**Background**

Builders and rebuilders of milling machines and lathes order feed motors from a catalogue. Many cabinets hold DC drives that will stay in service for years. They need a flange-mounted DC servo motor with a speed signal, which bolts to the machine's existing face. A medium-sized motor works will make 3,000 a year.

**Goals**

- 18 N m continuously at standstill, 14 N m continuously at 2,000 rpm, and 72 N m for short peaks at low speed.
- Speed signal of 20 V per 1,000 rpm, and a warning contact against slow overheating.
- Brushes changed with the motor on the machine, once the guards are off.
- Price near €1,600 ex works.

**Constraints**

- Supply: up to 200 V DC, with adjustable current limits and no separate field output. The machine's cable has three cores of 6 mm²; the signal cable ends in a six-pin M23 plug.
- Flange IEC 60072 FF215: four 14 mm holes for M12 on a 215 mm circle, with a spigot 180 j6, 4 mm high. The screws go in from the motor's side.
- Shaft end 32 k6 x 58 mm, plain, for a clamping coupling, with an M12 centre hole.
- The shaft end bears 1,500 N across at its middle, and 400 N along the axis either way.
- Room: 210 mm square and 450 mm behind the flange face, not counting cables.
- Mass: 55 kg at most, carried by the flange alone.
- Air at 40 °C with coolant splash; IP54. No cooling air is supplied.
- The works' lathes hold a 180 mm diameter to ±0.014 mm at best, and new tooling must pay for itself within two years.

The designer's answer:

**Torque from a body that the flange screws limit**

The motor spends much of its life holding an axis still, so 18 N m at standstill without a fan is the hard case. Peaks are four times that. At the shaft end, 1,500 N acts across its middle, and the flange carries everything.

The drive has no field output, so I use permanent magnets. The price rules out rare earth and leaves ferrite, with a remanence near 0.39 T. The obvious layout is a round tube lined with curved magnets. But M12 washers on a 215 mm circle leave a round body of only about 191 mm. With a 12.5 mm wall and 16 mm magnets, the bore is 134 mm. A 48° pole then has an arc of 56 mm. Even if I lengthen the 138 mm magnets by the 50 mm that the room allows, a pole gives at most 0.056 x 0.188 x 0.39 = 4.1 mWb, before any loss in the gap.

A square body uses the corners instead. I make it 190 mm across and stand four steel pole shoes on the diagonals. Each is fed by two flat magnets of 55 x 16 x 138 mm, which lie against neighbouring walls. Together they offer 110 mm of magnet width to a pole arc of 51 mm. I estimate 4.5 mWb a pole when cold, which asks 0.30 T of the magnets. Half of that returns through each wall: 2.25 mWb over 12.1 x 144 mm is 1.3 T, which mild steel carries easily. The corners stay free for four M8 tie bolts.

The yoke is welded up from four press-braked corners and milled inside to 165 mm square, which gives the magnets a true seat. The shoes are stacks of 2 mm DC01 sheet, riveted between two stainless rings, which do not short the field.

**Winding for 200 V**

The core is 120 mm across and 130 mm long, with a 0.8 mm air gap. It has 34 slots, and 102 coil sections of four turns make 816 conductors. In a four-pole lap winding that gives 816 x 0.0045 / 2π = 0.58 N m/A cold. I reckon with 0.50 when the magnets are hot, so 18 N m takes 36 A and 14 N m takes 28 A. At 2,000 rpm the cold winding generates just over 120 V, which leaves the drive voltage in hand, though its current limit must fall to 36 A at that speed. The same conductors in a wave winding would generate twice that, above the supply.

At a hot resistance of 0.165 ohm, 36 A loses 214 W in copper; with about 2 V at the brushes the total is near 280 W. The slots are skewed by half a pitch, one period of the cogging.

Peak torque is less comfortable. The teeth are only 3.5 mm wide and saturate, so I estimate that 72 N m takes 210 A. The drive must be limited to that current to protect the ferrite.

**Brushes that can be reached**

The commutator is 80 mm across, with bars sawn from drawn copper wedge and held in a moulded hub. Four brushes of 8 x 25 mm stand between the poles, one behind a window in each side. Two share the current, so each carries 18 A over 2 cm², or 9 A/cm². Access from the end would mean removing the terminals and speed sensor first; the side windows need only two screws each.

The holders are investment-cast brass, since 12,000 a year with a pocket, foot, boss and lug would cost much milling from bar. They sit on a moulded bakelite ring that turns 6° each way to find the neutral zone. The pole tips leave 42° for a commutation zone of 28°. That costs pole width, but keeps the shorted coils out of the strong field.

**Shaft and bearings**

The front bearing is a 6207, centred 49.5 mm behind the load; the rear one is a 6206, 299.5 mm further back. The front reaction is 1,500 x 349 / 299.5 = 1,750 N, and about 75 N of armature weight comes on top. With 400 N along the axis and 150 N from the rear bearing's spring, the equivalent load is 0.56 x 1,825 + 1.84 x 550 = 2,030 N. With a rating of 25.5 kN, that is about 16,000 h at 2,000 rpm. Bending under the front bearing is 74 N m on 35 mm, or 18 MPa. In the 33 mm circlip groove, 72 N m adds 10 MPa of shear. Even if the groove trebles both, they make 75 MPa together, against some 250 MPa that C45 bears in fatigue, and the size follows from the standard shaft end.

A circlip, shoulders on shaft and shield, and an inner cap lock the front bearing both ways. The rear one floats against a wave spring, so the shaft can grow. I expect 120 to 140 °C at the bearings, hence C4 clearance, FKM seals and hot-running grease. Grease life may end before the balls tire.

**Castings, joints and splash**

Both end shields are A356, cast in gravity dies. Iron would add about 1.7 kg for each kilogram of aluminium and use up the mass margin. At 3,000 a year a steel die with slides can form the windows, corner pockets and flange ribs, leaving 1 mm of stock on turned faces. The 16 ribs tie the front bearing's hub to the flange rim.

The shields grip the yoke's corners on 230 mm registers. Tightened to 8 N m, each tie bolt pulls about 5 kN. The four give some 270 N m of friction at the joint (0.15 x 20 kN x 0.09 m), against 72 N m. Their ends lie behind the flange holes, so they can be put in through those holes. The price is only 37 mm of free length for the mounting screws; short M12 screws, or studs in the machine, are needed.

O-rings close the body joints. Sponge gaskets, 3 mm thick and squeezed to 2 mm against cast pads, close the covers, hood and lid.

**Signals and cables**

A bought hollow-shaft tachogenerator sits straight on the rear journal. One with its own bearings would need a coupling, and with it a spring in the speed loop. A 130 °C switch beside the commutator gives the warning; it cannot follow fast overloads, which the drive must limit.

Two 6 mm² links join opposite holders. Their leads pass through grommets to a two-stud block under a die-cast hood, with bows for the brush ring's setting. The hood carries an M25 gland and the M23 socket and stays on the motor when the lid comes off.

**Assembly and service**

The armature is stacked, wound, impregnated, turned on its track and balanced, then screwed into the front shield by its bearing cap. The magnets would snatch the core sideways, so field and rear end come down on a guided carriage with the shaft upright. Tie bolts follow, then brushes through the windows, tachogenerator, wiring, hood and covers. In service, a cover comes off, the brush's braid is unscrewed, the spring is hooked up and the brush slides out.

**Check against the brief**

- 18 N m at standstill and 14 N m at 2,000 rpm: to be tested by heat runs. The current is there, but 280 to 300 W must leave partly through the machine's flange.
- 72 N m peak: to be tested, because it depends on tooth saturation. Whether cold ferrite withstands 210 A must be worked out first.
- 200 V supply and cable: voltage met, 122 + 36 x 0.165 + 2 = 130 V at 2,000 rpm. The buyer must say whether the drive gives 210 A and lowers its limit with speed. Cable open: at 40 °C, 6 mm² in PVC carries about 40 A laid openly but 33 A in conduit, against 36 A, so its laying must be asked too.
- Speed signal: met by a bought unit, 20 V at 1,000 rpm.
- Warning contact: missed as yet. It opens at 130 °C, within the 120 to 140 °C that I expect at the bearings, so it could warn at a permitted load. The heat runs must show how warm the air at the switch gets at the permitted load and when the winding reaches its limit, and its rating must be chosen between the two.
- Brush change on the machine: met if all four sides are free once the guards are off, which the buyer has yet to confirm. Sparking at full speed is to be tested; the margin is thinnest at the brush edges.
- Shaft loads: met, with grease life to be tested.
- Shaft end: met. It is ground to 32.002 to 32.018 mm, which is k6.
- Flange: holes met, but only for short screws. Hexagon screws M12 x 30 are 37.5 mm long with their heads, so they must be tilted into the 14 mm holes; under a washer they reach 15.5 mm into the machine. Spigot met: j6 allows -0.011 to +0.014 mm, and a lathe that holds ±0.014 mm would miss the lower limit by 0.003 mm. So the lathe is aimed 0.003 mm higher, every spigot is gauged and the few above +0.014 mm are polished down.
- Room: met, 190 mm square and 400 mm to the end of the signal socket.
- Mass: met, 48.3 kg. On the flange it pulls each upper screw with only 474 x 0.2 / 0.152 / 2 = 310 N.
- IP54 and 40 °C air: to be tested. The hub screws' NBR seals bear about 100 °C, less than the bearing beside them, and must become FKM.
- Price: not costed. Ferrite, press-braked plate for the yoke and drawn copper wedge serve it.
- 3,000 a year and die payback: the processes suit the volume; payback is not costed. Both sums are due before release.

Two changes are not yet in the model: it still has the 130 °C switch and the NBR hub seals.

design.py (build123d, millimetres) builds the pieces and their assembly, and ends with product, the parts list, where each made piece names the folder of its shop programs. Its other words: bodies: what moves as one, the first standing still; joins: how the copies of a body hold; joints: a tree, each at 0 in the pose drawn; flexible: thin and springy; cables: drawn only; order: each copy with the way it comes from, and how far; show: about six seconds of the product at work; stands: false if it is held, hung or bolted down; mounted: what a wall, door or bench holds; in_place: wound, tied or threaded where it sits; carries: the load of its use; yearly: how many are made in a year; spec: the ratings, loads, sizes and flows of such a product; lead: screwed in along its way; drives: what moves each axis; tolerances: datums, sizes and fits that matter, by piece. Part 1 of 3:

FILE: design.py
"""Pieces are drawn about the motor's axis: Z runs from the flange face to the rear, Y is up."""

import functools
import math

from build123d import *


# Body
WIDTH = 190
HALF = WIDTH / 2
CORNER_R = 30
YOKE_FRONT, YOKE_REAR = 90, 234
REGISTER_D, REGISTER_LENGTH = 230, 4  # the shields grip the yoke's corners here
REGISTER_PLAY, LIP_GAP = 0.04, 0.2
SEAM_R, SEAM_DEPTH = 10, 0.4  # the yoke's welds are dressed slightly hollow, along the middle of each flat
LEAD_IN = 0.5
TIE_D, TIE_CIRCLE, TIE_HOLE = 8, 210, 9
TIE_FRONT, TIE_THREAD, TIE_CHAMFER = 49, 22, 0.8
DOWEL_D, DOWEL_LENGTH, DOWEL_AT, DOWEL_DEPTH, DOWEL_BOSS = 4, 12, (12, 88), 7, 9  # they stand beside the yoke's seams
O_RING, O_RING_GROOVE, O_RING_SQUARE, O_RING_R = 1.5, (2, 1.15), 185, 42  # cord, width and depth of its groove, and its way round each joint face
DIE_STOCK, WAX_STOCK = 1, 0.6  # left on the machined faces of gravity die and investment castings
CORE_DRAFT, SLIDE_DRAFT, BOSS_DRAFT = 1, 1.5, 2

# Flange: IEC 60072 FF215, spigot 180 j6
FLANGE_R, FLANGE_T, FLANGE_CHAMFER = 16, 12, 1.5
BOLT_CIRCLE, BOLT_HOLE = 215, 14
SPIGOT_D, SPIGOT_H = 180, 4
SPIGOT_LIMITS = (-0.011, 0.014)  # j6; the lathe holds +-0.014 and is aimed 0.003 higher, every spigot is gauged and the few above the upper limit are polished down
RECESS_D, RECESS_DEPTH = 171, 21
RIBS, RIB_CREST, RIB_TOP, RIB_DRAFT, RIB_BLEND = 16, 2.8, 2, 2.5, 1.5
HUB_FACE = 1
HUB_STEPS = [(36, HUB_FACE), (41.5, 7), (51, 17)]  # radius and front of each step
BOSSES, BOSS_CIRCLE, BOSS_D, BOSS_HOLE, BOSS_DEPTH = 8, 90, 13.5, 9.5, 9
HUB_WASHER = (7, 9, 1)  # steel rings of the bonded seals under the hub screws
DOME_AT, DOME_R, DOME_TOP, DOME_WALL = 72, 10, 9, 4  # a hollow bump between hub and rim
POCKET_FROM, POCKET_END, POCKET_LEDGE, POCKET_EDGE_R = 37, 62, 2, 3
SHIELD_WALL, SHIELD_FLOOR, LUG_T, ROOM_CORNER_R = 8, 9, 7, 29

# Shaft end: IEC 60072, 32 k6 x 58, centre hole DIN 332 D M12
END_D, END_LENGTH, END_CHAMFER = 32, 58, 1
END_FIT = 0.01  # it is ground to the middle of k6
CENTRE_THREAD, CENTRE_THREAD_DEPTH, CENTRE_DRILL, CENTRE_DRILL_DEPTH = 12, 28, 10.2, 37
CENTRE_BORE, CENTRE_BORE_DEPTH, CENTRE_CONE = 13, 9.5, 18

# Bearings 6207 and 6206 (bore, outside, width), shaft seal DIN 3760, circlip DIN 471
FRONT_BEARING, FRONT_BEARING_AT = (35, 72, 17), 12
REAR_BEARING, REAR_BEARING_AT = (30, 62, 16), 312
SEAL_D, SEAL_WIDTH, SEAL_AT = 47, 7, 2
CIRCLIP_GROOVE, CIRCLIP_T, GROOVE_WIDTH = 33, 1.5, 1.6
FRONT_RELIEF_D, REAR_RELIEF_D = 62, 52  # shoulders touch the outer rings only
HUB_END, HUB_D = 31, 84
CAP_D, CAP_T, CAP_GAP, CAP_BORE, CAP_PLAY = 104, 12, 0.4, 43, 0.1
WAVE_SPRING_H, BEARING_FIT = 3, 0.01  # seats k5
FRONT_K5, REAR_K5 = (0.002, 0.013), (0.002, 0.011)  # the seats' limits over the bearings' bores
SEAL_WASHER, SEAL_LIP_T = (11, 14, 1), 1.3  # bonded seals shut the tie bolts' holes: steel ring, and its rubber lip when free

# Field
YOKE_PLATE, YOKE_T, YOKE_CORNER_R = 15, 12.5, 14  # the wall as welded and as milled; the milled inside corners
MAGNET_W, MAGNET_T, MAGNET_LENGTH, MAGNET_FROM = 55, 16, 138, 10
BOND = 0.15  # epoxy on each face of a magnet; the yoke's milled inside holds +-0.05 a side
SHOE_BACK = HALF - YOKE_T - MAGNET_T - 2 * BOND
AIR_GAP, SHOE_WING = 0.8, 2
POLE_TIP_ANGLE, TIP_RELIEF = 21, (5, 1.2)  # each tip ends so far from the neutral line; over its last degrees it rises off the bore
POLE_SHEET, POLE_RING_T, POLE_RING_BORE = 2, 2, 126
FIELD_LENGTH = YOKE_REAR - YOKE_FRONT - 2 * POLE_RING_T  # stacked to the nearest sheet, +-1: the magnets keep 1 to 3 of end play
FIELD_FRONT = YOKE_FRONT + POLE_RING_T
POLE_SHEETS = round(FIELD_LENGTH / POLE_SHEET)
POLE_SLOT_W, POLE_SLOT_FROM, POLE_SLOT_TO = 3, 65, 88
RIVET_D, RIVET_HOLE, RIVET_AT = 5, 5.1, (43, 57)
POLE_RING_CORNER, POLE_RING_R, POLE_RING_PLAY = 58, 3, 0.3

# Armature
CORE_D, CORE_LENGTH, CORE_SHEET = 120, 130, 0.5
CORE_SHEETS = round(CORE_LENGTH / CORE_SHEET)
CORE_FRONT = (YOKE_FRONT + YOKE_REAR - CORE_LENGTH) / 2
CORE_REAR = CORE_FRONT + CORE_LENGTH
SLOTS, COIL_SPAN, SECTIONS, WIRE = 34, 8, 3, 1.6  # a lap winding; each section has four turns, which fill over half of the lined slots
SLOT_PITCH = 360 / SLOTS
SKEW = SLOT_PITCH / 2  # one period of the cogging of 34 slots under four poles
SLOT = [(33.5, 1.35), (57.5, 3.55), (58.8, 1.3)]  # radius and half width: root, shoulder, mouth
LINER_T, SLOT_PLAY, TAPE_T = 0.2, 0.08, 0.3
LOWER_LAYER, UPPER_LAYER, WEDGE_LAYER = (33.8, 47), (47.3, 55.8), (56, 57.4)
LINER_OUT, COIL_OUT, COIL_ARM, COIL_NOSE, COIL_LEAD = 3, 5, 17, 5, 4
LAYER_TAPE_R = 41.3  # both layers dip in the coil ends, so that the upper one has room under the leads
COIL_END = COIL_OUT + COIL_ARM + COIL_NOSE
COIL_FAN = 0.44 * SLOT_PITCH  # half the angle that a coil fills outside its slot
EQUALISERS, EQUALISER_R = SLOTS // 2, (50, 38)  # one for each two opposite slots; the radius of its ends and of its knee
BAND_T, BAND_W = 1.5, 15
PUTTY_T, PUTTY_ANGLE = 3.5, 50  # of a usual lump; half a turn of it corrects 500 g mm
CORE_SEAT, COLLAR_D, COLLAR_LENGTH = 42, 48, 22
FRONT_RING_SEAT, REAR_RING_SEAT, END_RING_D, END_RING_LENGTH = 44, 40, 58, COIL_END + 1  # each part passes freely over the seats before its own
CORE_SEAT_OVER, REAR_RING_MOUTH = 1, 2.5  # the core is stacked to the nearest sheet; its seat runs on into the rear ring's mouth, and the ring bears on the stack alone
SUPPORT_TAPE_T, SUPPORT_OVERHANG = 1, 3
PRESS = 0.03  # interference of the pressed fits, before their shafts are knurled

# Commutator
BARS, MICA_T, UNDERCUT = SECTIONS * SLOTS, 0.8, 1.2
BAR_PITCH = 360 / BARS
COMMUTATOR_D, COMMUTATOR_LENGTH, COMMUTATOR_SEAT, TRACK_STOCK = 80, 45, 38, 0.4
COMMUTATOR_AT = CORE_REAR + COIL_END + COIL_LEAD
RISER_R, RISER_LENGTH, BAR_ROOT_R = UPPER_LAYER[1], 5, 27.5
RISER_SLOT, WIRE_GAP = 1.2, 0.1  # the wire ends are flattened to the slot's width and lie in it one above the other
END_WIRE, START_WIRE, EQUALISER_WIRE = [(RISER_R - k * (WIRE + WIRE_GAP) - WIRE, RISER_R - k * (WIRE + WIRE_GAP)) for k in range(3)]
ANCHOR_R, ANCHOR_W, ANCHOR_DEPTH = 33, 3, 6
COMMUTATOR_HUB_D, HUB_FRONT_WALL, HUB_REAR_WALL = 72, 3, 4
BUSH_D, BUSH_GROOVE = 49, (46, 20)  # the groove, diameter and width, keys the moulding
REAR_SHOULDER_D = 36

# Rear housing
REAR_FACE, REAR_EDGE_R = 338, 4
HOUSING_WALL, END_WALL, LAND_WALL = 8, 8, 7.5
REAR_HUB_FRONT, REAR_PILOT_D = 309, 74
TIE_BOSS, HOOD_BOSS, EARTH_BOSS, SMALL_BOSS = 98, 14, 10, 9  # lengths from the rear face; the tie bolts' bosses run up the corners to the open end
TIE_GRIP, HOOD_GRIP, COVER_GRIP = 14, 8, 6  # the screws' reach into the blind holes
TIE_FUNNEL, TIE_BOSS_BLEND = 9, 3  # a cored cone that finds the tie bolt's tip, and the radius between its boss and the wall
TIE_REAR = REAR_FACE - TIE_BOSS + TIE_GRIP
SEAT_W, SEAT_FROM = 94, 250
COVER_W, COVER_LENGTH, COVER_T, COVER_GAP, COVER_R = 89, 84, 4, 2.5, 2
COVER_SCREWS = [(-37, 260), (37, 329)]  # across and along
COVER_SCREW_HEAD = 9.2  # DIN 963 M5
GASKET_T, GASKET_SQUEEZED, PAD_D = 3, 2, 9.5  # foam; pads round the screws set its squeeze
COVER_RIB_AT, COVER_RIB_D = 84.5, 10  # ribs behind the covers' screws
WINDOW_W, WINDOW_LENGTH, WINDOW_AT, WINDOW_R = 58, 58, 293, 6
CLEARANCE = {4: 4.5, 5: 5.5, 6: 6.6}
TAP_DRILL = {4: 3.3, 5: 4.2, 6: 5, 8: 6.8}
PITCH = {4: 0.7, 5: 0.8, 6: 1, 8: 1.25, 12: 1.75, 20: 1.5, 25: 1.5}

# Brush gear
BRUSH = (8, 25, 25)  # IEC 60136: tangential, radial, axial
BRUSH_AT, BRUSH_PLAY, BRUSH_GROOVE = 284, 0.1, 1.5
BOX_WALL, BOX_CLEAR, BOX_TOP, BROACH_STOCK = 3, 1.5, 62, 0.4
NOTCH_W, NOTCH_DEPTH = 10, 8
FOOT_T, FOOT_SPAN, FOOT_FROM, FOOT_TO, FOOT_R = 8, (-15, 23), 52, 66, 3
FOOT_FRONT = BRUSH_AT + BRUSH[2] / 2 + BOX_WALL
HOLDER_SCREWS = [(-10, 58), (10, 58)]
BRAID_LUG, BRAID_SCREW_AT = (11, 8, 10), -13
LINK_LAND, LINK_GRIP, LINK_SCREW_AT = (12, 2), 8, FOOT_FRONT + 3  # the links' lugs lie on the foot's top, which this land lengthens
POST_AT, POST_D, POST_BOSS_D, POST_COLLAR_D, POST_COLLAR_T, POST_GRIP, POST_SLIT = (18, 60), 5, 10, 8, 2, 10, 0.6
SPRING_W, SPRING_T, SPRING_END_PLAY = 8, 0.5, 0.2
SPRING_TANG, SPRING_ROOT_R, SPRING_STEP, SPRING_HALF_TURNS, SPRING_TIP_R, SPRING_PRELOAD = 2.6, 2.3, 0.5, 8, 4, 90
RING_D, RING_T, RING_PLAY = 140, 6, 0.2
RING_AT = FOOT_FRONT + FOOT_T
FENCE_T, FENCE_H, FENCE_PLAY = 2, 3, 0.2  # ribs on the ring locate the holders and keep the clamp nuts from turning
RING_SCREW_R, RING_CLAMPS, RING_SETTING = 58, (135, 225, 315), 6  # the slots let the ring turn so many degrees each way
RING_NUT, RING_BOSS_D = (16, 4), 16  # they spread each clamp's 1.5 kN to 13 MPa on the phenolic
SWITCH_R, SWITCH_ANGLE, SWITCH_BODY, SWITCH_NECK = 52, 45, (12, 20), (6, 10)  # diameters and lengths
LEAD_D, LINK_R, LINK_BULGE = 4.6, 74, 7  # 6 mm2 leads run round the ring's rim; where two cross, one stands further out
STRAP, STRAP_R, STRAP_ANGLE, STRAP_HOLE = (2.5, 1), 66, 20, 3.5  # cable ties, and their holes beside the holders
SPRING_WASHER = {4: (4.3, 9, 1), 5: (5.3, 11, 1.2)}  # DIN 6796; drawn flat, though they keep most of their cone
WIDE_WASHER, TOOTHED_WASHER = (4.3, 12, 1), (5.3, 10, 0.6)  # ISO 7093 M4, DIN 6798 A M5

# Tachogenerator and terminals
TACHO_D, TACHO_LENGTH, TACHO_PILOT_D, TACHO_PILOT_DEPTH, TACHO_SCREW_CIRCLE = 92, 34, 66, 2, 82
TACHO_JOURNAL, TACHO_ROTOR_D, TACHO_SETTING, TACHO_SHOULDER_D = 16, 54, 35, 24
TACHO_SHOULDER = REAR_FACE + 2
SHAFT_REAR = REAR_FACE + TACHO_SETTING - 1
CLAMP_WASHER, SAFETY_WASHER = (24, 4), (6.4, 10, 0.7)
GROMMET_HOLE, GROMMET_BORE, GROMMET_LIP, GROMMET_FLANGE = 12, 5, 1, 15  # the leads' lugs pass the bare holes
LEAD_R, LEAD_ANGLES, SWITCH_LEAD_AT = 71, (213, 237), (18, 64)  # where the leads pass the end wall
TERMINAL_AT, TERMINAL_BLOCK, TERMINAL_STUDS, TERMINAL_SCREWS, TERMINAL_RECESS = (6, -64), (48, 26, 14), 28, 14, 9
LUG_SHEET, LUG_REACH, LUG_BARREL_D, LUG_BARREL_AT, LUG_SLANT, STUD_LENGTH = 1, 13, 6, 3.2, 30, 10
EARTH_AT, EARTH_LUG = (56, -14), 250  # its screw, and the way that its lug points
HEADER_AT, HEADER, HEADER_TAB, PLUG, PLUG_DEPTH = (57, 4), (12, 18, 12), (6, 3), (9, 18, 8), 8  # the signal leads' connector, from its screw

# Hood and lid
HOOD_W, HOOD_H, HOOD_R, HOOD_TOP, HOOD_WALL, HOOD_RIM, HOOD_RIM_T = 144, 174, 15, 383, 4, 2, 6
SHELF_AT, SHELF_FROM, SHELF_CORNER, SHELF_R = 367, 52, 8, 26  # the hood's upper end is lower and rounder, for the socket
HOOD_EAR_X, HOOD_EAR_Y, GLAND_EAR_Y, HOOD_EAR_D = 79, 54, -24, 13  # one ear stands aside: the hood fits one way round only
LID, LID_R, LID_T, LID_LAND, LID_CORNER, LID_SCREW_INSET, LID_GRIP, LID_BOSS, LID_CORE_D = (141, 137), 15, 3, 6, 23, 8, 8.5, (10, 12), 4
LID_MIDDLE = (SHELF_FROM - HOOD_H / 2) / 2
PLATE = (70, 40, 0.5)
GLAND_AT, GLAND_THREAD, GLAND_SEAT_D, GLAND_WALL, GLAND_SHEATH = (70.5, -53, 364), 25, 34, 6, 2
SOCKET_AT, SOCKET_THREAD, SOCKET_DEPTH = (53, 69), 20, 8
SOCKET_NECK, SOCKET_RING = (25, 13), (31, 20)  # diameter and length

LOW = (Align.CENTER, Align.CENTER, Align.MIN)
HIGH = (Align.CENTER, Align.CENTER, Align.MAX)
SIDES = (0, 90, 180, 270)


def tan(degrees):
    return math.tan(math.radians(degrees))


def polar(radius, degrees):
    return radius * math.cos(math.radians(degrees)), radius * math.sin(math.radians(degrees))


def corners(circle):
    """Four places on the diagonals."""
    return [polar(circle / 2, side + 45) for side in SIDES]


def turned(point, degrees):
    return polar(math.hypot(*point), math.degrees(math.atan2(point[1], point[0])) + degrees)


def at(z):
    return Plane.XY.offset(z)


def profile(points, rounds=()):
    """A half section through the axis, from (radius, z) points; rounds: (point, radius)."""
    with BuildSketch(Plane.XZ) as sketch:
        Polygon(*points, align=None)
        for point, radius in rounds:
            fillet(sketch.vertices().sort_by_distance(point)[0], radius)
    return sketch.sketch


def discs(z, diameter, places):
    with BuildSketch(at(z)) as sketch:
        with Locations(*places):
            Circle(diameter / 2)
    return sketch.sketch


def body_outline(z, wall=0):
    """The body's section; with a wall, the room inside it, whose corners stay within the register."""
    with BuildSketch(at(z)) as sketch:
        RectangleRounded(WIDTH - 2 * wall, WIDTH - 2 * wall, ROOM_CORNER_R if wall else CORNER_R)
    return sketch.sketch


def roots(builder, z):
    """The edges round what stands on the flat face at z."""
    return [edge for face in builder.faces().filter_by(Plane.XY) if abs(face.center().Z - z) < 0.01 for wire in face.inner_wires() for edge in wire.edges()]


def side_plane(side, height):
    """A plane on one of the four flats, looking outward; its Y runs along the motor."""
    return Plane(origin=(*polar(height, side + 90), 0), x_dir=(*polar(-1, side), 0), z_dir=(*polar(1, side + 90), 0))


def drilled(places, diameter, start, depth):
    """Blind holes along Z with the drill's point; a negative depth goes toward the flange."""
    point = math.copysign(diameter / 2 / tan(70), depth)
    hole = Solid.revolve(profile([(0, start), (diameter / 2, start), (diameter / 2, start + depth), (0, start + depth + point)]).face(), 360, Axis.Z)
    return [hole.moved(Location(place)) for place in places]


def blind_depths(size, grip):
    """Of the tap and of the drill: each goes one and a half pitches further."""
    spare = math.ceil(3 * PITCH[size]) / 2
    return grip + spare, grip + 2 * spare


def tapped(places, size, face, way, grip):
    """Blind tapped holes along Z."""
    tap, drill = blind_depths(size, grip)
    thread = Solid.make_cylinder(size / 2, tap, Plane(origin=(0, 0, face), z_dir=(0, 0, way)))
    return [thread.moved(Location(place)) for place in places] + drilled(places, TAP_DRILL[size], face, way * drill)


def joint_groove(z):
    with BuildSketch(at(z)) as groove:
        RectangleRounded(O_RING_SQUARE + O_RING_GROOVE[0], O_RING_SQUARE + O_RING_GROOVE[0], O_RING_R + O_RING_GROOVE[0] / 2)
        RectangleRounded(O_RING_SQUARE - O_RING_GROOVE[0], O_RING_SQUARE - O_RING_GROOVE[0], O_RING_R - O_RING_GROOVE[0] / 2, mode=Mode.SUBTRACT)
    return groove.sketch


# two at each end of the yoke, one in each of its corners
DOWELS, REAR_DOWELS = ([(way * aside * DOWEL_AT[0], way * DOWEL_AT[1]) for way in (1, -1)] for aside in (1, -1))
POCKET_WALL = (HALF + POCKET_FROM) / math.sqrt(2)
HUB_RIM = (BOSS_CIRCLE + BOSS_D) / 2 + 2  # the hub is faced out to here
OUTSIDE = 135  # a radius beyond the flange's corners


# ---------------------------------------------------------------- front shield

def dome(wall=0):
    """The bump in the flange's hollow; with a wall, the room inside it."""
    rim, foot = (DOME_R - wall, DOME_TOP + wall), (DOME_R - wall + 1, RECESS_DEPTH + SHIELD_FLOOR * bool(wall) + 1)
    return Pos(DOME_AT, 0) * Solid.revolve(profile([(0, rim[1]), rim, foot, (0, foot[1])], [(rim, rim[0] - 2)]).face(), 360, Axis.Z)


@functools.cache
def flange_recess():
    """The ribbed hollow in the flange, as the die's steel forms it."""
    mouth = -SPIGOT_H - DIE_STOCK
    steps, rounds = [(0, mouth), (0, HUB_FACE - DIE_STOCK)], []
    for (radius, front), back in zip(HUB_STEPS, [z for _, z in HUB_STEPS[1:]] + [RECESS_DEPTH]):
        front = min(front, steps[-1][1])
        steps += [(radius, front), (radius + (back - front) * tan(2 * BOSS_DRAFT), back)]
        rounds += [(steps[-1], 1)] + [(steps[-2], 1.5)] * (front > HUB_FACE)
    floor_edge = (RECESS_D / 2 - (RECESS_DEPTH - mouth) * tan(BOSS_DRAFT), RECESS_DEPTH)
    root = RIB_CREST / 2 + (RECESS_DEPTH - RIB_TOP) * tan(RIB_DRAFT)
    with BuildPart() as rib:
        with BuildSketch(Plane.YZ.offset(HUB_STEPS[0][0] - 2)) as section:
            Polygon((-root, RECESS_DEPTH), (-RIB_CREST / 2, RIB_TOP), (RIB_CREST / 2, RIB_TOP), (root, RECESS_DEPTH), align=None)
            fillet(section.vertices().group_by(Axis.Y)[0], 1)
        extrude(amount=RECESS_D / 2 - HUB_STEPS[0][0] + 4)
    with BuildPart() as recess:
        revolve(profile([*steps, floor_edge, (RECESS_D / 2, mouth)], rounds[:-1]))
        with PolarLocations(0, RIBS):
            add(rib.part, mode=Mode.SUBTRACT)
        outer = [edge for edge in recess.edges() if edge.center().Z > 0 and math.hypot(edge.center().X, edge.center().Y) > RECESS_D / 2 - 5]
        fillet(outer + [edge for edge in recess.edges().group_by(Axis.Z)[-1] if edge not in outer], RIB_BLEND)
        bosses = [polar(BOSS_CIRCLE / 2, k * 360 / BOSSES) for k in range(BOSSES)]
        extrude(discs(HUB_FACE - DIE_STOCK, BOSS_D, bosses), RECESS_DEPTH + 1, taper=-BOSS_DRAFT, mode=Mode.SUBTRACT)
        add(dome(), mode=Mode.SUBTRACT)
        # four spare holes, and the cores of the hub screws' counterbores
        for places, diameter, floor in ((bosses[::2], BOSS_HOLE, RECESS_DEPTH - 3), (bosses[1::2], BOSS_HOLE - 2 * DIE_STOCK, BOSS_DEPTH - DIE_STOCK)):
            extrude(discs(HUB_FACE - DIE_STOCK, diameter, places), floor - HUB_FACE + DIE_STOCK, taper=BOSS_DRAFT)
    return recess.part


@functools.cache
def corner_pocket():
    """The room for a mounting screw and a tie bolt's nut, at the corner that lies toward +X."""
    rise = (OUTSIDE - POCKET_WALL) * tan(SLIDE_DRAFT)
    back = POCKET_END - 1.5 * DIE_STOCK
    with BuildPart() as pocket:
        wall = [(POCKET_WALL, FLANGE_T), (POCKET_WALL, back)]
        extrude(profile([wall[0], (OUTSIDE, FLANGE_T - rise), (OUTSIDE, back + rise), wall[1]], [(p, 1.5) for p in wall]), HALF / 2, both=True)
    return pocket.part


@functools.cache
def shield_room():
    """The front shield's inside, as the die's core forms it."""
    mouth, floor = YOKE_FRONT + DIE_STOCK, RECESS_DEPTH + SHIELD_FLOOR
    with BuildPart() as room:
        extrude(body_outline(mouth, SHIELD_WALL), floor - mouth, taper=CORE_DRAFT)
        with BuildSketch(at(POCKET_END + LUG_T)):
            with PolarLocations(POCKET_WALL - SHIELD_WALL + HALF / 4, 4, 45):
                RectangleRounded(HALF / 2, HALF + 20, 2)
        extrude(amount=floor - POCKET_END - LUG_T - 1, taper=-CORE_DRAFT, mode=Mode.SUBTRACT)
        fillet(room.edges().group_by(Axis.Z)[0], 2)
        extrude(discs(mouth, DOWEL_BOSS, DOWELS), floor - mouth - 1, taper=-CORE_DRAFT, mode=Mode.SUBTRACT)
        hub = HUB_END + DIE_STOCK
        extrude(discs(hub, HUB_D, [(0, 0)]), floor - hub - 1, taper=-2 * BOSS_DRAFT, mode=Mode.SUBTRACT)
        extrude(discs(hub, BOSS_D, corners(BOSS_CIRCLE)), floor - hub - 1, taper=-2 * BOSS_DRAFT, mode=Mode.SUBTRACT)
        fillet(roots(room, floor), 1.5)
        add(dome(DOME_WALL))
        seat, seal = FRONT_BEARING[1] / 2 - DIE_STOCK, SEAL_D / 2 - DIE_STOCK
        shoulder, lip = FRONT_BEARING_AT + DIE_STOCK, REGISTER_D / 2 - DIE_STOCK
        revolve(profile([(0, HUB_FACE - DIE_STOCK), (seal - 0.4, HUB_FACE - DIE_STOCK), (seal, shoulder), (seat - 0.4, shoulder), (seat, hub), (0, hub)]))
        revolve(profile([(0, mouth), (lip - 0.2, mouth), (lip, mouth + REGISTER_LENGTH), (0, mouth + REGISTER_LENGTH)]))
    return room.part


@functools.cache
def shield_skin():
    """The front shield's outside, with its machining stock."""
    with BuildPart() as skin:
        extrude(body_outline(FLANGE_T), YOKE_FRONT + REGISTER_LENGTH + DIE_STOCK - FLANGE_T)
        with BuildSketch(at(-DIE_STOCK)):
            RectangleRounded(WIDTH, WIDTH, FLANGE_R)
        extrude(amount=FLANGE_T + DIE_STOCK + 2)
        chamfer(skin.edges().group_by(Axis.Z)[0], FLANGE_CHAMFER + DIE_STOCK)
        with PolarLocations(0, 4, 45):
            add(corner_pocket(), mode=Mode.SUBTRACT)
        lugs = [face for face in skin.faces().filter_by(GeomType.PLANE) if POCKET_END - 2 < face.center().Z < POCKET_END and face.normal_at().Z < -0.9]
        rims = [edge for lug in lugs for edge in lug.edges() if abs(edge.center().X) + abs(edge.center().Y) > HALF + POCKET_FROM + 5]
        fillet(rims, POCKET_EDGE_R)
        extrude(discs(-DIE_STOCK, SPIGOT_D + 2 * DIE_STOCK + 0.4, [(0, 0)]), -SPIGOT_H, taper=BOSS_DRAFT)
    return skin.part


def make_front_shield():
    bearing, lip, spigot = FRONT_BEARING[1] / 2, REGISTER_D / 2, SPIGOT_D / 2
    lip_end = YOKE_FRONT + REGISTER_LENGTH - LIP_GAP
    with BuildPart() as shield:
        add(shield_skin())
        add([flange_recess(), shield_room()], mode=Mode.SUBTRACT)
        # turned: flange face, spigot and hub face
        revolve(profile([(0, -9), (OUTSIDE, -9), (OUTSIDE, 0), (spigot, 0), (spigot, LEAD_IN - SPIGOT_H), (spigot - LEAD_IN, -SPIGOT_H),
                         (HUB_RIM, -SPIGOT_H), (HUB_RIM, HUB_FACE), (0, HUB_FACE)]), mode=Mode.SUBTRACT)
        # turned: register, joint face, bearing seat and seal seat
        seal, relief, seal_end = SEAL_D / 2, FRONT_RELIEF_D / 2, SEAL_AT + SEAL_WIDTH + 1
        revolve(profile([(0, 0), (seal + 2, 0), (seal, HUB_FACE + 1), (seal, seal_end), (relief, seal_end), (relief, FRONT_BEARING_AT), (bearing, FRONT_BEARING_AT),
                         (bearing, HUB_END - 1), (bearing + 1, HUB_END), (HUB_RIM + 2, HUB_END), (HUB_RIM + 2, YOKE_FRONT), (lip, YOKE_FRONT), (lip, lip_end - LEAD_IN),
                         (lip + LEAD_IN, lip_end), (OUTSIDE, lip_end), (OUTSIDE, lip_end + 5), (0, lip_end + 5)]), mode=Mode.SUBTRACT)
        # milled seats of the tie bolts' nuts
        with BuildSketch(at(POCKET_END)):
            with PolarLocations(POCKET_WALL + POCKET_LEDGE + 20, 4, 45):
                Rectangle(40, HALF)
        extrude(amount=-8, mode=Mode.SUBTRACT)
        extrude(discs(-1, BOLT_HOLE, corners(BOLT_CIRCLE)), FLANGE_T + 2, mode=Mode.SUBTRACT)
        extrude(discs(POCKET_END - 1, TIE_HOLE, corners(TIE_CIRCLE)), LUG_T + 2, mode=Mode.SUBTRACT)
        extrude(discs(0, BOSS_HOLE, corners(BOSS_CIRCLE)), BOSS_DEPTH, mode=Mode.SUBTRACT)
        extrude(discs(0, CLEARANCE[5], corners(BOSS_CIRCLE)), HUB_END + 1, mode=Mode.SUBTRACT)
        add(drilled(DOWELS, DOWEL_D, YOKE_FRONT, -DOWEL_DEPTH), mode=Mode.SUBTRACT)
        extrude(joint_groove(YOKE_FRONT), -O_RING_GROOVE[1], mode=Mode.SUBTRACT)
    return shield.part


CAP_AT = HUB_END + CAP_GAP
FRONT_BEARING_END = FRONT_BEARING_AT + FRONT_BEARING[2]


def cap_profile():
    pilot, relief, bore, back = FRONT_BEARING[1] / 2 - CAP_PLAY / 2, FRONT_RELIEF_D / 2, CAP_BORE / 2, CAP_AT + CAP_T
    return [(bore, CAP_AT), (relief, CAP_AT), (relief, FRONT_BEARING_END), (pilot - LEAD_IN, FRONT_BEARING_END), (pilot, FRONT_BEARING_END + LEAD_IN), (pilot, CAP_AT),
            (CAP_D / 2 - LEAD_IN, CAP_AT), (CAP_D / 2, CAP_AT + LEAD_IN), (CAP_D / 2, back - LEAD_IN), (CAP_D / 2 - LEAD_IN, back), (bore + LEAD_IN, back), (bore, back - LEAD_IN)]


def make_bearing_cap():
    """Clamps the front bearing's outer ring."""
    with BuildPart() as cap:
        revolve(profile(cap_profile()))
        extrude(discs(CAP_AT, 5, corners(BOSS_CIRCLE)), CAP_T, mode=Mode.SUBTRACT)
    return cap.part


def make_tie_bolt():
    with BuildPart() as bolt:
        extrude(discs(TIE_FRONT, TIE_D, [(0, 0)]), TIE_REAR - TIE_FRONT)
        chamfer(bolt.edges().filter_by(GeomType.CIRCLE), TIE_CHAMFER)
    return bolt.part


# ---------------------------------------------------------------- yoke and field

def make_yoke_corner():
    """One of the four press-braked corners that close the magnets' flux. Drawn as it is after welding: the yoke is then milled all over inside,
    which takes the stock's tolerance and the beads, and its registers and dowel holes are cut."""
    register, inside = REGISTER_D / 2 - REGISTER_PLAY / 2, WIDTH - 2 * YOKE_T
    with BuildPart() as yoke:
        with BuildSketch(at(YOKE_FRONT)):
            RectangleRounded(WIDTH, WIDTH, CORNER_R)
            RectangleRounded(inside, inside, YOKE_CORNER_R, mode=Mode.SUBTRACT)
            with PolarLocations(HALF - SEAM_DEPTH + SEAM_R, 4):
                Circle(SEAM_R, mode=Mode.SUBTRACT)
        extrude(amount=YOKE_REAR - YOKE_FRONT)
        chamfer(roots(yoke, YOKE_FRONT) + roots(yoke, YOKE_REAR), LEAD_IN)
        for face, way in ((YOKE_FRONT, 1), (YOKE_REAR, -1)):
            step = face + way * REGISTER_LENGTH
            revolve(profile([(register - LEAD_IN, face), (OUTSIDE, face), (OUTSIDE, step), (register, step), (register, face + way * LEAD_IN)]), mode=Mode.SUBTRACT)
        Box(WIDTH, WIDTH, 2 * YOKE_REAR, align=(Align.MIN, Align.MIN, Align.MIN), mode=Mode.INTERSECT)
        add(drilled(DOWELS[:1], DOWEL_D, YOKE_FRONT, DOWEL_DEPTH), mode=Mode.SUBTRACT)
    return yoke.part


BORE_R = CORE_D / 2 + AIR_GAP
SHOE_RIVETS = [RIVET_AT, RIVET_AT[::-1]]
RIVETS = [turned(place, side) for side in SIDES for place in SHOE_RIVETS]


def make_pole_lamination():
    """One sheet of a pole shoe; two magnets feed it, a slot parts its halves, and its tips keep clear of the coils that the brushes short."""
    side = [polar(BORE_R, POLE_TIP_ANGLE + TIP_RELIEF[0]), polar(BORE_R + TIP_RELIEF[1], POLE_TIP_ANGLE), (SHOE_BACK - SHOE_WING, MAGNET_FROM), (SHOE_BACK, MAGNET_FROM),
            (SHOE_BACK, MAGNET_FROM + MAGNET_W)]
    with BuildPart() as sheet:
        with BuildSketch():
            Polygon(*side, *[(y, x) for x, y in side[::-1]], align=None)
            Circle(BORE_R, mode=Mode.SUBTRACT)
            with Locations(polar((POLE_SLOT_FROM + POLE_SLOT_TO) / 2, 45)):
                SlotCenterToCenter(POLE_SLOT_TO - POLE_SLOT_FROM, POLE_SLOT_W, rotation=45, mode=Mode.SUBTRACT)
            with Locations(*SHOE_RIVETS):
                Circle(RIVET_HOLE / 2, mode=Mode.SUBTRACT)
        extrude(amount=POLE_SHEET)
    return sheet.part


def pole_ring_outline():
    edge = HALF - YOKE_T - POLE_RING_PLAY
    return [turned(point, side) for side in SIDES for point in ((edge, POLE_RING_CORNER), (POLE_RING_CORNER, edge))]


def make_pole_ring():
    """Non-magnetic; holds the four shoes round one bore and shuts the magnets in."""
    with BuildPart() as ring:
        with BuildSketch() as outline:
            Polygon(*pole_ring_outline(), align=None)
            fillet(outline.vertices(), POLE_RING_R)
            Circle(POLE_RING_BORE / 2, mode=Mode.SUBTRACT)
            with Locations(*RIVETS):
                Circle(RIVET_HOLE / 2, mode=Mode.SUBTRACT)
        extrude(amount=POLE_RING_T)
    return ring.part


def make_magnet():
    with BuildPart() as magnet:
        Box(MAGNET_W, MAGNET_T, MAGNET_LENGTH)
        chamfer(magnet.edges().filter_by(Axis.Z), LEAD_IN)
    return magnet.part


# ---------------------------------------------------------------- armature

COLLAR_END = CORE_FRONT - END_RING_LENGTH
COMMUTATOR_FRONT = COMMUTATOR_AT - HUB_FRONT_WALL
COMMUTATOR_REAR = COMMUTATOR_AT + COMMUTATOR_LENGTH + HUB_REAR_WALL
REAR_BEARING_END = REAR_BEARING_AT + REAR_BEARING[2]
SHAFT_TAP = 6, 14, 19  # thread, its depth and the drill's, at the rear end
# diameter and rear end of each step of the shaft, up to the collar and behind it
SHAFT_FRONT_STEPS = [(END_D + END_FIT, 0), (FRONT_BEARING[0] + BEARING_FIT, FRONT_BEARING_END), (CORE_SEAT, COLLAR_END - COLLAR_LENGTH), (COLLAR_D, COLLAR_END)]
SHAFT_REAR_STEPS = [(FRONT_RING_SEAT + PRESS, CORE_FRONT - 1), (CORE_SEAT + PRESS, CORE_REAR + CORE_SEAT_OVER), (REAR_RING_SEAT + PRESS, COMMUTATOR_FRONT), (COMMUTATOR_SEAT + PRESS, COMMUTATOR_REAR),
                    (REAR_SHOULDER_D, REAR_BEARING_AT), (REAR_BEARING[0] + BEARING_FIT, REAR_BEARING_END + 1), (TACHO_SHOULDER_D, TACHO_SHOULDER), (TACHO_JOURNAL - 0.02, SHAFT_REAR)]


def shaft_outline():
    """(radius, z) from the shaft end to the rear; each step up to the collar starts with a lead-in, and each one behind it ends with one."""
    points, start = [], -END_LENGTH
    for diameter, end in SHAFT_FRONT_STEPS:
        lead = END_CHAMFER if start < 0 else LEAD_IN
        points += [(diameter / 2 - lead, start), (diameter / 2, start + lead), (diameter / 2, end)]
        start = end
    for diameter, end in SHAFT_REAR_STEPS:
        points += [(diameter / 2, start), (diameter / 2, end - 0.3), (diameter / 2 - 0.3, end)]
        start = end
    return points


def make_shaft():
    nose = -END_LENGTH
    with BuildPart() as shaft:
        revolve(profile([(0, nose), *shaft_outline(), (0, SHAFT_REAR)]))
        groove = FRONT_BEARING_AT - GROOVE_WIDTH
        revolve(profile([(CIRCLIP_GROOVE / 2, groove), (20, groove), (20, FRONT_BEARING_AT), (CIRCLIP_GROOVE / 2, FRONT_BEARING_AT)]), mode=Mode.SUBTRACT)
        cone = (CENTRE_CONE - CENTRE_BORE) / 2 / tan(30)
        revolve(profile([(0, nose), (CENTRE_CONE / 2, nose), (CENTRE_BORE / 2, nose + cone), (0, nose + cone)]), mode=Mode.SUBTRACT)
        add(drilled([(0, 0)], CENTRE_BORE, nose, CENTRE_BORE_DEPTH) + drilled([(0, 0)], CENTRE_DRILL, nose, CENTRE_DRILL_DEPTH), mode=Mode.SUBTRACT)
        extrude(discs(nose, CENTRE_THREAD, [(0, 0)]), CENTRE_THREAD_DEPTH, mode=Mode.SUBTRACT)
        thread, depth, drill_depth = SHAFT_TAP
        revolve(profile([(0, SHAFT_REAR), (thread * 0.75, SHAFT_REAR), (0, SHAFT_REAR - thread * 0.75 / tan(30))]), mode=Mode.SUBTRACT)
        add(drilled([(0, 0)], TAP_DRILL[thread], SHAFT_REAR, -drill_depth), mode=Mode.SUBTRACT)
        extrude(discs(SHAFT_REAR, thread, [(0, 0)]), -depth, mode=Mode.SUBTRACT)
    return shaft.part


def slot_outline():
    """One slot along +X, running out past the rim."""
    return both_sides([*SLOT, (CORE_D / 2 + 1, SLOT[-1][1])])


def make_armature_lamination():
    """Electrical steel M400-50A, bought with its C5 insulating coat on both faces."""
    with BuildPart() as sheet:
        with BuildSketch():
            Circle(CORE_D / 2)
            Circle(CORE_SEAT / 2, mode=Mode.SUBTRACT)
            with PolarLocations(0, SLOTS):
                Polygon(*slot_outline(), align=None, mode=Mode.SUBTRACT)
        extrude(amount=CORE_SHEET)
    return sheet.part


def end_ring(seat, mouth=LEAD_IN):
    """Squeezes the stack and, wrapped in tape, carries the coil ends."""
    bore, rim = seat / 2, END_RING_D / 2
    with BuildPart() as ring:
        revolve(profile([(bore + mouth, 0), (rim - LEAD_IN, 0), (rim, LEAD_IN), (rim, END_RING_LENGTH - 1), (rim - 1, END_RING_LENGTH),
                         (bore + LEAD_IN, END_RING_LENGTH), (bore, END_RING_LENGTH - LEAD_IN), (bore, mouth)]))
    return ring.part


def make_front_end_ring():
    return end_ring(FRONT_RING_SEAT)


def make_rear_end_ring():
    return end_ring(REAR_RING_SEAT, REAR_RING_MOUTH)


def skew(z):
    """How far the slots have turned at z."""
    return SKEW * (z - CORE_FRONT) / CORE_LENGTH


def slot_side(radius, inset):
    (root, narrow), (shoulder, wide) = SLOT[:2]
    return narrow + (wide - narrow) * (radius - root) / (shoulder - root) - inset


def both_sides(side):
    return [(x, -y) for x, y in side] + side[::-1]


def layer(radii, inset):
    """The section of a layer in its slot."""
    return both_sides([(r, slot_side(r, inset)) for r in radii])


def fan(inner, outer):
    """The section of a layer in the coil ends, where it lies between two cylinders."""
    return both_sides([(inner, inner * tan(COIL_FAN)), polar(outer, COIL_FAN)])


def wire_end(radii):
    return both_sides([(r, RISER_SLOT / 2) for r in radii])


def section(points, z, angle):
    return Face(Wire.make_polygon([(*turned(point, angle), z) for point in points]))


def twisted(points, start, end, steps=4):
    """Sections for a loft that turns evenly between two (z, angle) pairs."""
    return [section(points, *(a + (b - a) * k / steps for a, b in zip(start, end))) for k in range(steps + 1)]


def along_slot(points, out, slot=0):
    return twisted(points, *[(z, skew(z) + slot * SLOT_PITCH) for z in (CORE_FRONT - out, CORE_REAR + out)])


NOSE_ANGLE = COIL_SPAN * SLOT_PITCH / 2
# The poles lie on the diagonals and the brushes between them: a coil's bars pass a brush while both its sides lie between poles.
NEUTRAL_ANGLE = SKEW / 2 + NOSE_ANGLE - 45
BAR_ANGLE = NEUTRAL_ANGLE - SECTIONS * BAR_PITCH / 2  # of the first bar
SUPPORT_R = END_RING_D / 2 + SUPPORT_TAPE_T
LEAD_BED_R = START_WIRE[0] - TAPE_T  # the rear coil ends lie under the leads and their tape


def make_coil():
    """On top in one slot and below in the eighth from it; each section runs from one bar to the next. Its twelve turns are one bundle."""
    ends = ((CORE_FRONT, -1, UPPER_LAYER[1]), (CORE_REAR, 1, LEAD_BED_R))
    with BuildPart() as coil:
        for radii, bed, crest, slot in ((UPPER_LAYER, LAYER_TAPE_R + TAPE_T, UPPER_LAYER[1], 0), (LOWER_LAYER, SUPPORT_R, LAYER_TAPE_R, COIL_SPAN)):
            tight = layer(radii, SLOT_PLAY + LINER_T)
            loft(along_slot(tight, LINER_OUT, slot))
            for face, way, top in ends:
                twist = skew(face + way * LINER_OUT)
                knee = (face + way * COIL_OUT, twist + slot * SLOT_PITCH)
                loft([section(tight, face + way * LINER_OUT, knee[1]), section(fan(bed, crest), *knee)], ruled=True)
                loft(twisted(fan(bed, min(crest, top)), knee, (knee[0] + way * COIL_ARM, twist + NOSE_ANGLE)))
        for face, way, top in ends:
            nose = section(fan(SUPPORT_R, top), face + way * (COIL_OUT + COIL_ARM), skew(face + way * LINER_OUT) + NOSE_ANGLE)
            extrude(nose, COIL_NOSE, dir=(0, 0, way))
        for k in range(SECTIONS):
            knee = (CORE_REAR + COIL_OUT, skew(CORE_REAR + LINER_OUT) + (k - 1) * COIL_FAN * 2 / SECTIONS)
            for radii, bar in ((START_WIRE, k), (END_WIRE, k + 1)):
                lead = twisted(wire_end(radii), knee, (COMMUTATOR_AT, BAR_ANGLE + bar * BAR_PITCH))
                loft(lead)
                extrude(lead[-1], RISER_LENGTH, dir=(0, 0, 1))
    return coil.part


def make_equaliser():
    """A sleeved wire between two opposite bars, so that unequal poles drive no current through the brushes; it lies in two layers between coil ends and risers."""
    outer, inner = EQUALISER_R
    front, rear = CORE_REAR + COIL_END, COMMUTATOR_AT - TAPE_T - WIRE
    with BuildPart() as wire:
        for angle, z in ((0, rear), (180, front)):
            with BuildSketch(at(z)):
                with BuildLine():
                    ThreePointArc(polar(outer, angle), polar((outer + inner) / 2, (angle + 90) / 2), (0, inner))
                trace(line_width=WIRE)
            extrude(amount=WIRE)
            extrude(section(wire_end((outer - 1, EQUALISER_WIRE[1])), z, angle), WIRE, dir=(0, 0, 1))
            extrude(section(wire_end(EQUALISER_WIRE), z, angle), COMMUTATOR_AT + RISER_LENGTH - z, dir=(0, 0, 1))
        extrude(discs(front, WIRE + TAPE_T, [(0, inner)]), rear + WIRE - front)
    return wire.part


def make_slot_liner():
    """One leg is folded over the wires, under the wedge."""
    top = UPPER_LAYER[1] + LINER_T
    outer, inner = layer((SLOT[0][0] + SLOT_PLAY, top), SLOT_PLAY), layer((LOWER_LAYER[0], UPPER_LAYER[1]), SLOT_PLAY + LINER_T)
    flap = inner[2][1] - SLOT_PLAY
    with BuildPart() as liner:
        loft(along_slot([outer[0], outer[1], (top, flap), (UPPER_LAYER[1], flap), inner[1], inner[0], inner[3], (top, outer[2][1] - LINER_T), outer[2], outer[3]], LINER_OUT))
    return liner.part


def make_slot_separator():
    """Parts the two coils of a slot, between which the whole armature voltage stands; its ends dip with them to the layer tapes."""
    middle, tip = (layer((radius, radius + TAPE_T), SLOT_PLAY + LINER_T) for radius in (LOWER_LAYER[1], LAYER_TAPE_R))
    with BuildPart() as separator:
        loft(along_slot(middle, LINER_OUT))
        for face, way in ((CORE_FRONT, -1), (CORE_REAR, 1)):
            twist = skew(face + way * LINER_OUT)
            loft([section(middle, face + way * LINER_OUT, twist), section(tip, face + way * COIL_OUT, twist)], ruled=True)
    return separator.part


def make_slot_wedge():
    with BuildPart() as wedge:
        loft(along_slot(layer(WEDGE_LAYER, SLOT_PLAY), LINER_OUT))
    return wedge.part


def wrap(radius, thickness, width):
    """Tape wound round the armature."""
    return sleeve(2 * radius, 2 * (radius + thickness), width)


def make_balance_putty():
    """Lies in the channel between core and band; its place and length differ from one armature to the next."""
    root, width = UPPER_LAYER[1], COIL_END - BAND_W - COIL_OUT
    crest = [(root + PUTTY_T, -width / 2), (root + PUTTY_T, width / 2)]
    with BuildPart() as putty:
        revolve(profile([(root, -width / 2), *crest, (root, width / 2)], [(point, 1.5) for point in crest]), revolution_arc=PUTTY_ANGLE)
    return putty.part


def bar_profile(undercut=0):
    """(radius, z) of a commutator bar from its riser end; the hub's two rings hook into the notches."""
    track, end = COMMUTATOR_D / 2 - undercut, COMMUTATOR_LENGTH
    low, high = ANCHOR_R - ANCHOR_W / 2, ANCHOR_R + ANCHOR_W / 2
    return [(BAR_ROOT_R, 0), (low, 0), (low, ANCHOR_DEPTH), (high, ANCHOR_DEPTH), (high, 0), (RISER_R, 0), (RISER_R, RISER_LENGTH), (track, RISER_LENGTH), (track, end),
            (high, end), (high, end - ANCHOR_DEPTH), (low, end - ANCHOR_DEPTH), (low, end), (BAR_ROOT_R, end)]


def bar_section():
    """The drawn copper wedge that a bar is cut from."""
    return both_sides([(r, r * tan(BAR_PITCH / 2) - MICA_T / 2) for r in (BAR_ROOT_R, RISER_R)])


def make_commutator_bar():
    """The wire ends are welded in the riser's slot; the track is turned last, on the finished armature."""
    with BuildPart() as bar:
        with BuildSketch():
            Polygon(*bar_section(), align=None)
            Polygon(*wire_end((EQUALISER_WIRE[0], RISER_R + 1)), align=None, mode=Mode.SUBTRACT)
        extrude(amount=COMMUTATOR_LENGTH)
        revolve(profile([(COMMUTATOR_D / 2, RISER_LENGTH), (RISER_R + 1, RISER_LENGTH), (RISER_R + 1, COMMUTATOR_LENGTH), (COMMUTATOR_D / 2, COMMUTATOR_LENGTH)]), mode=Mode.SUBTRACT)
        extrude(profile(bar_profile()), 2, both=True, mode=Mode.INTERSECT)
    return bar.part


def make_mica():
    with BuildPart() as mica:
        extrude(profile(bar_profile(UNDERCUT)), MICA_T / 2, both=True)
    return mica.part


def bush_outline():
    """(radius, z) along the bush's outside."""
    rim, groove, middle = BUSH_D / 2, BUSH_GROOVE[0] / 2, COMMUTATOR_LENGTH / 2
    start, end = middle - BUSH_GROOVE[1] / 2, middle + BUSH_GROOVE[1] / 2
    return [(rim, -HUB_FRONT_WALL), (rim, start), (groove, start), (groove, end), (rim, end), (rim, COMMUTATOR_LENGTH + HUB_REAR_WALL)]


def make_commutator_bush():
    bore, front, rear = COMMUTATOR_SEAT / 2, -HUB_FRONT_WALL, COMMUTATOR_LENGTH + HUB_REAR_WALL
    with BuildPart() as bush:
        revolve(profile([(bore + LEAD_IN, front), *bush_outline(), (bore, rear), (bore, front + LEAD_IN)]))
    return bush.part


def make_commutator_hub():
    """Moulded between the steel bush and the ring of bars and mica."""
    rim, front, rear = COMMUTATOR_HUB_D / 2, -HUB_FRONT_WALL, COMMUTATOR_LENGTH + HUB_REAR_WALL
    with BuildPart() as hub:
        revolve(profile([(rim - 0.5, front), (rim, 0), (rim, COMMUTATOR_LENGTH), (rim - 0.5, rear), *bush_outline()[::-1]]))
        revolve(profile(bar_profile()), mode=Mode.SUBTRACT)
    return hub.part


def make_clamp_washer():
    """Clamps the tachogenerator's rotor against the shaft's shoulder."""
    with BuildPart() as washer:
        Cylinder(CLAMP_WASHER[0] / 2, CLAMP_WASHER[1], align=LOW)
        Hole(CLEARANCE[6] / 2)
    return washer.part


# ---------------------------------------------------------------- rear housing

SEAT_DEPTH = COVER_T + GASKET_SQUEEZED
END_WALL_FRONT = REAR_FACE - END_WALL
RING_REAR = RING_AT + RING_T
HOOD_HOLES = [(HOOD_EAR_X, HOOD_EAR_Y), (HOOD_EAR_X, GLAND_EAR_Y), (-HOOD_EAR_X, HOOD_EAR_Y), (-HOOD_EAR_X, -HOOD_EAR_Y)]
TACHO_HOLES = [polar(TACHO_SCREW_CIRCLE / 2, angle) for angle in (0, 180)]

TERMINAL_HOLES = [(TERMINAL_AT[0], TERMINAL_AT[1] + y * TERMINAL_SCREWS / 2) for y in (1, -1)]
RING_SCREWS = [polar(RING_SCREW_R, angle) for angle in RING_CLAMPS]
GROMMETS = [*[polar(LEAD_R, angle) for angle in LEAD_ANGLES], SWITCH_LEAD_AT]
SMALL_HOLES = [*TACHO_HOLES, *TERMINAL_HOLES, HEADER_AT]
# on the end wall: screw, places, front of the boss
REAR_BOSSES = [(5, RING_SCREWS, RING_REAR), (5, HOOD_HOLES, REAR_FACE - HOOD_BOSS), (5, [EARTH_AT], REAR_FACE - EARTH_BOSS), (4, SMALL_HOLES, REAR_FACE - SMALL_BOSS)]
THROUGH_TAPS = REAR_BOSSES[2:]  # all under the hood
# screw, places, face, way and grip of the holes that would otherwise open to the weather
BLIND_TAPS = [(TIE_D, corners(TIE_CIRCLE), REAR_FACE - TIE_BOSS, 1, TIE_GRIP), (5, HOOD_HOLES, REAR_FACE, -1, HOOD_GRIP)]


@functools.cache
def housing_room():
    """The rear housing's inside, as the die's core forms it."""
    mouth, land = YOKE_REAR - DIE_STOCK, HALF - SEAT_DEPTH - LAND_WALL
    with BuildPart() as room:
        extrude(body_outline(mouth, HOUSING_WALL), END_WALL_FRONT - mouth, taper=CORE_DRAFT)
        with BuildSketch(at(REAR_FACE - TIE_BOSS)), PolarLocations(TIE_CIRCLE / 2 + TIE_D, 4, 45):
            SlotCenterToCenter(2 * TIE_D, 2 * TIE_D)
        extrude(amount=TIE_BOSS, taper=-BOSS_DRAFT, mode=Mode.SUBTRACT)
        fillet(room.edges(Select.NEW).filter_by(lambda edge: edge.length > TIE_BOSS / 2), TIE_BOSS_BLEND)
        fillet(room.edges().group_by(Axis.Z)[-1], 1.5)
        with BuildSketch(at(SEAT_FROM - HOUSING_WALL)):
            with PolarLocations(land + 10 + LEAD_IN, 4):
                RectangleRounded(20, SEAT_W + 2 * HOUSING_WALL, 3)
        extrude(amount=REAR_FACE - SEAT_FROM + HOUSING_WALL, taper=-CORE_DRAFT, mode=Mode.SUBTRACT)
        extrude(discs(mouth, DOWEL_BOSS, REAR_DOWELS), SEAT_FROM - mouth, taper=-CORE_DRAFT, mode=Mode.SUBTRACT)
        extrude(discs(REAR_HUB_FRONT - DIE_STOCK, REAR_PILOT_D + 2 * DIE_STOCK, [(0, 0)]), REAR_FACE - REAR_HUB_FRONT, taper=-BOSS_DRAFT, mode=Mode.SUBTRACT)
        for across, along in COVER_SCREWS:
            ribs = [turned((-across, COVER_RIB_AT), side) for side in SIDES]
            extrude(discs(along - 8, COVER_RIB_D, ribs), REAR_FACE - along + 8, taper=-CORE_DRAFT, mode=Mode.SUBTRACT)
        for thread, places, front in REAR_BOSSES:
            front -= DIE_STOCK * (front == RING_REAR)
            with BuildSketch(at(front)):
                for place in places:  # bosses near the wall run into it
                    if place in HOOD_HOLES:
                        SlotCenterPoint(Vector(place) + Vector(math.copysign(6, place[0]), 0), place, 2 * thread)
                    else:
                        with Locations(place):
                            Circle(RING_BOSS_D / 2 if place in RING_SCREWS else thread + 0.5)
            extrude(amount=REAR_FACE - front, taper=-BOSS_DRAFT, mode=Mode.SUBTRACT)
        extrude(discs(REAR_FACE - TIE_BOSS, TIE_FUNNEL, corners(TIE_CIRCLE)), TIE_FUNNEL / 3, taper=30)
        seat, relief, lip = REAR_BEARING[1] / 2 - DIE_STOCK, REAR_RELIEF_D / 2 - DIE_STOCK, REGISTER_D / 2 - DIE_STOCK
        hub, shoulder = REAR_HUB_FRONT - DIE_STOCK, REAR_BEARING_AT + REAR_BEARING[2] + WAVE_SPRING_H - DIE_STOCK
        revolve(profile([(0, hub), (seat, hub), (seat - 0.5, shoulder), (relief, shoulder), (relief - 0.3, REAR_FACE + DIE_STOCK), (0, REAR_FACE + DIE_STOCK)]))
        revolve(profile([(0, mouth), (lip - 0.2, mouth), (lip, mouth - REGISTER_LENGTH), (0, mouth - REGISTER_LENGTH)]))
    return room.part


@functools.cache
def cover_seat():
    """A cover's recess and window on the top, as a slide forms them."""
    with BuildPart() as seat:
        with BuildSketch(side_plane(0, HALF + 1)):
            with Locations((0, SEAT_FROM + 50)):
                RectangleRounded(SEAT_W, 100, 1)
        extrude(amount=-SEAT_DEPTH - 1, taper=BOSS_DRAFT)
        with BuildSketch(side_plane(0, HALF - SEAT_DEPTH)):
            with Locations((0, WINDOW_AT)):
                RectangleRounded(WINDOW_W, WINDOW_LENGTH, WINDOW_R)
        extrude(amount=-LAND_WALL - 2, taper=2 * BOSS_DRAFT)
        with BuildSketch(side_plane(0, HALF - SEAT_DEPTH)), Locations(*COVER_SCREWS):
            Circle(PAD_D / 2)
        extrude(amount=GASKET_SQUEEZED, taper=BOSS_DRAFT, mode=Mode.SUBTRACT)
    return seat.part


@functools.cache
def housing_skin():
    """The rear housing's outside, with its machining stock."""
    front = YOKE_REAR - REGISTER_LENGTH - DIE_STOCK
    with BuildPart() as skin:
        extrude(body_outline(front), REAR_FACE + DIE_STOCK - front)
        fillet(skin.edges().group_by(Axis.Z)[-1], REAR_EDGE_R)
        with PolarLocations(0, 4):
            add(cover_seat(), mode=Mode.SUBTRACT)
    return skin.part


def make_rear_housing():
    bearing, lip, pilot, relief = REAR_BEARING[1] / 2, REGISTER_D / 2, REAR_PILOT_D / 2, REAR_RELIEF_D / 2
    lip_end = YOKE_REAR - REGISTER_LENGTH + LIP_GAP
    shoulder = REAR_BEARING_AT + REAR_BEARING[2] + WAVE_SPRING_H
    tacho, tacho_floor = TACHO_PILOT_D / 2, REAR_FACE - TACHO_PILOT_DEPTH
    ring_seat = RING_SCREW_R + RING_BOSS_D / 2 + 2
    with BuildPart() as housing:
        add(housing_skin())
        add(housing_room(), mode=Mode.SUBTRACT)
        # turned: register, joint face, the brush ring's pilot and seat, bearing seat, tachogenerator's pilot and rear face
        revolve(profile([(0, lip_end - 5), (OUTSIDE, lip_end - 5), (OUTSIDE, lip_end), (lip + LEAD_IN, lip_end), (lip, lip_end + LEAD_IN), (lip, YOKE_REAR), (ring_seat, YOKE_REAR),
                         (ring_seat, RING_REAR), (pilot, RING_REAR), (pilot, REAR_HUB_FRONT), (bearing + 1, REAR_HUB_FRONT),
                         (bearing, REAR_HUB_FRONT + 1), (bearing, shoulder), (relief, shoulder), (relief, tacho_floor), (tacho, tacho_floor), (tacho, REAR_FACE - LEAD_IN),
                         (tacho + LEAD_IN, REAR_FACE), (OUTSIDE, REAR_FACE), (OUTSIDE, REAR_FACE + 5), (0, REAR_FACE + 5)]), mode=Mode.SUBTRACT)
        for thread, places, front in THROUGH_TAPS:
            extrude(discs(REAR_FACE, thread, places), front - REAR_FACE - 1, mode=Mode.SUBTRACT)
        for thread, places, face, way, grip in BLIND_TAPS:
            add(tapped(places, thread, face, way, grip), mode=Mode.SUBTRACT)
        extrude(discs(REAR_FACE, CLEARANCE[5], RING_SCREWS), RING_REAR - REAR_FACE, mode=Mode.SUBTRACT)
        extrude(discs(REAR_FACE, GROMMET_HOLE, GROMMETS), -END_WALL - 1, mode=Mode.SUBTRACT)
        add(drilled(REAR_DOWELS, DOWEL_D, YOKE_REAR, DOWEL_DEPTH), mode=Mode.SUBTRACT)
        extrude(joint_groove(YOKE_REAR), O_RING_GROOVE[1], mode=Mode.SUBTRACT)
        with Locations(*[side_plane(side, HALF - COVER_T) for side in SIDES]):
            add(tapped(COVER_SCREWS, 5, 0, -1, COVER_GRIP), mode=Mode.SUBTRACT)
    return housing.part


COVER_AT = SEAT_FROM + COVER_GAP + COVER_LENGTH / 2
COVER_HOLES = [(x, z - COVER_AT) for x, z in COVER_SCREWS]


def make_cover():
    with BuildPart() as cover:
        with BuildSketch():
            RectangleRounded(COVER_W, COVER_LENGTH, COVER_R)
        extrude(amount=COVER_T)
        with Locations(at(COVER_T)), Locations(*COVER_HOLES):
            CounterSinkHole(CLEARANCE[5] / 2, COVER_SCREW_HEAD / 2, counter_sink_angle=90)
    return cover.part


def make_cover_gasket():
    with BuildPart() as gasket:
        with BuildSketch():
            RectangleRounded(SEAT_W - 1, COVER_LENGTH + 2, COVER_R)
            with Locations((0, WINDOW_AT - COVER_AT)):
                RectangleRounded(WINDOW_W, WINDOW_LENGTH, WINDOW_R, mode=Mode.SUBTRACT)
            with Locations(*COVER_HOLES):
                Circle(PAD_D / 2 + 0.5, mode=Mode.SUBTRACT)
        extrude(amount=GASKET_T)
    return gasket.part


# ---------------------------------------------------------------- brush gear

BRUSH_TOP = COMMUTATOR_D / 2 + BRUSH[1]
POST_COLLAR_AT = BRUSH_AT + SPRING_W / 2 + SPRING_END_PLAY
POST_SEAT = POST_COLLAR_AT + POST_COLLAR_T
POST_TIP = BRUSH_AT - SPRING_W / 2 - 1
HOLDER_HOLES = [turned(place, side) for side in SIDES for place in HOLDER_SCREWS]


def box_pocket(shrink=0):
    with BuildSketch(side_plane(0, BOX_TOP)) as pocket:
        with Locations((0, BRUSH_AT)):
            Rectangle(BRUSH[0] + BRUSH_PLAY - shrink, BRUSH[2] + BRUSH_PLAY - shrink)
    return pocket.sketch
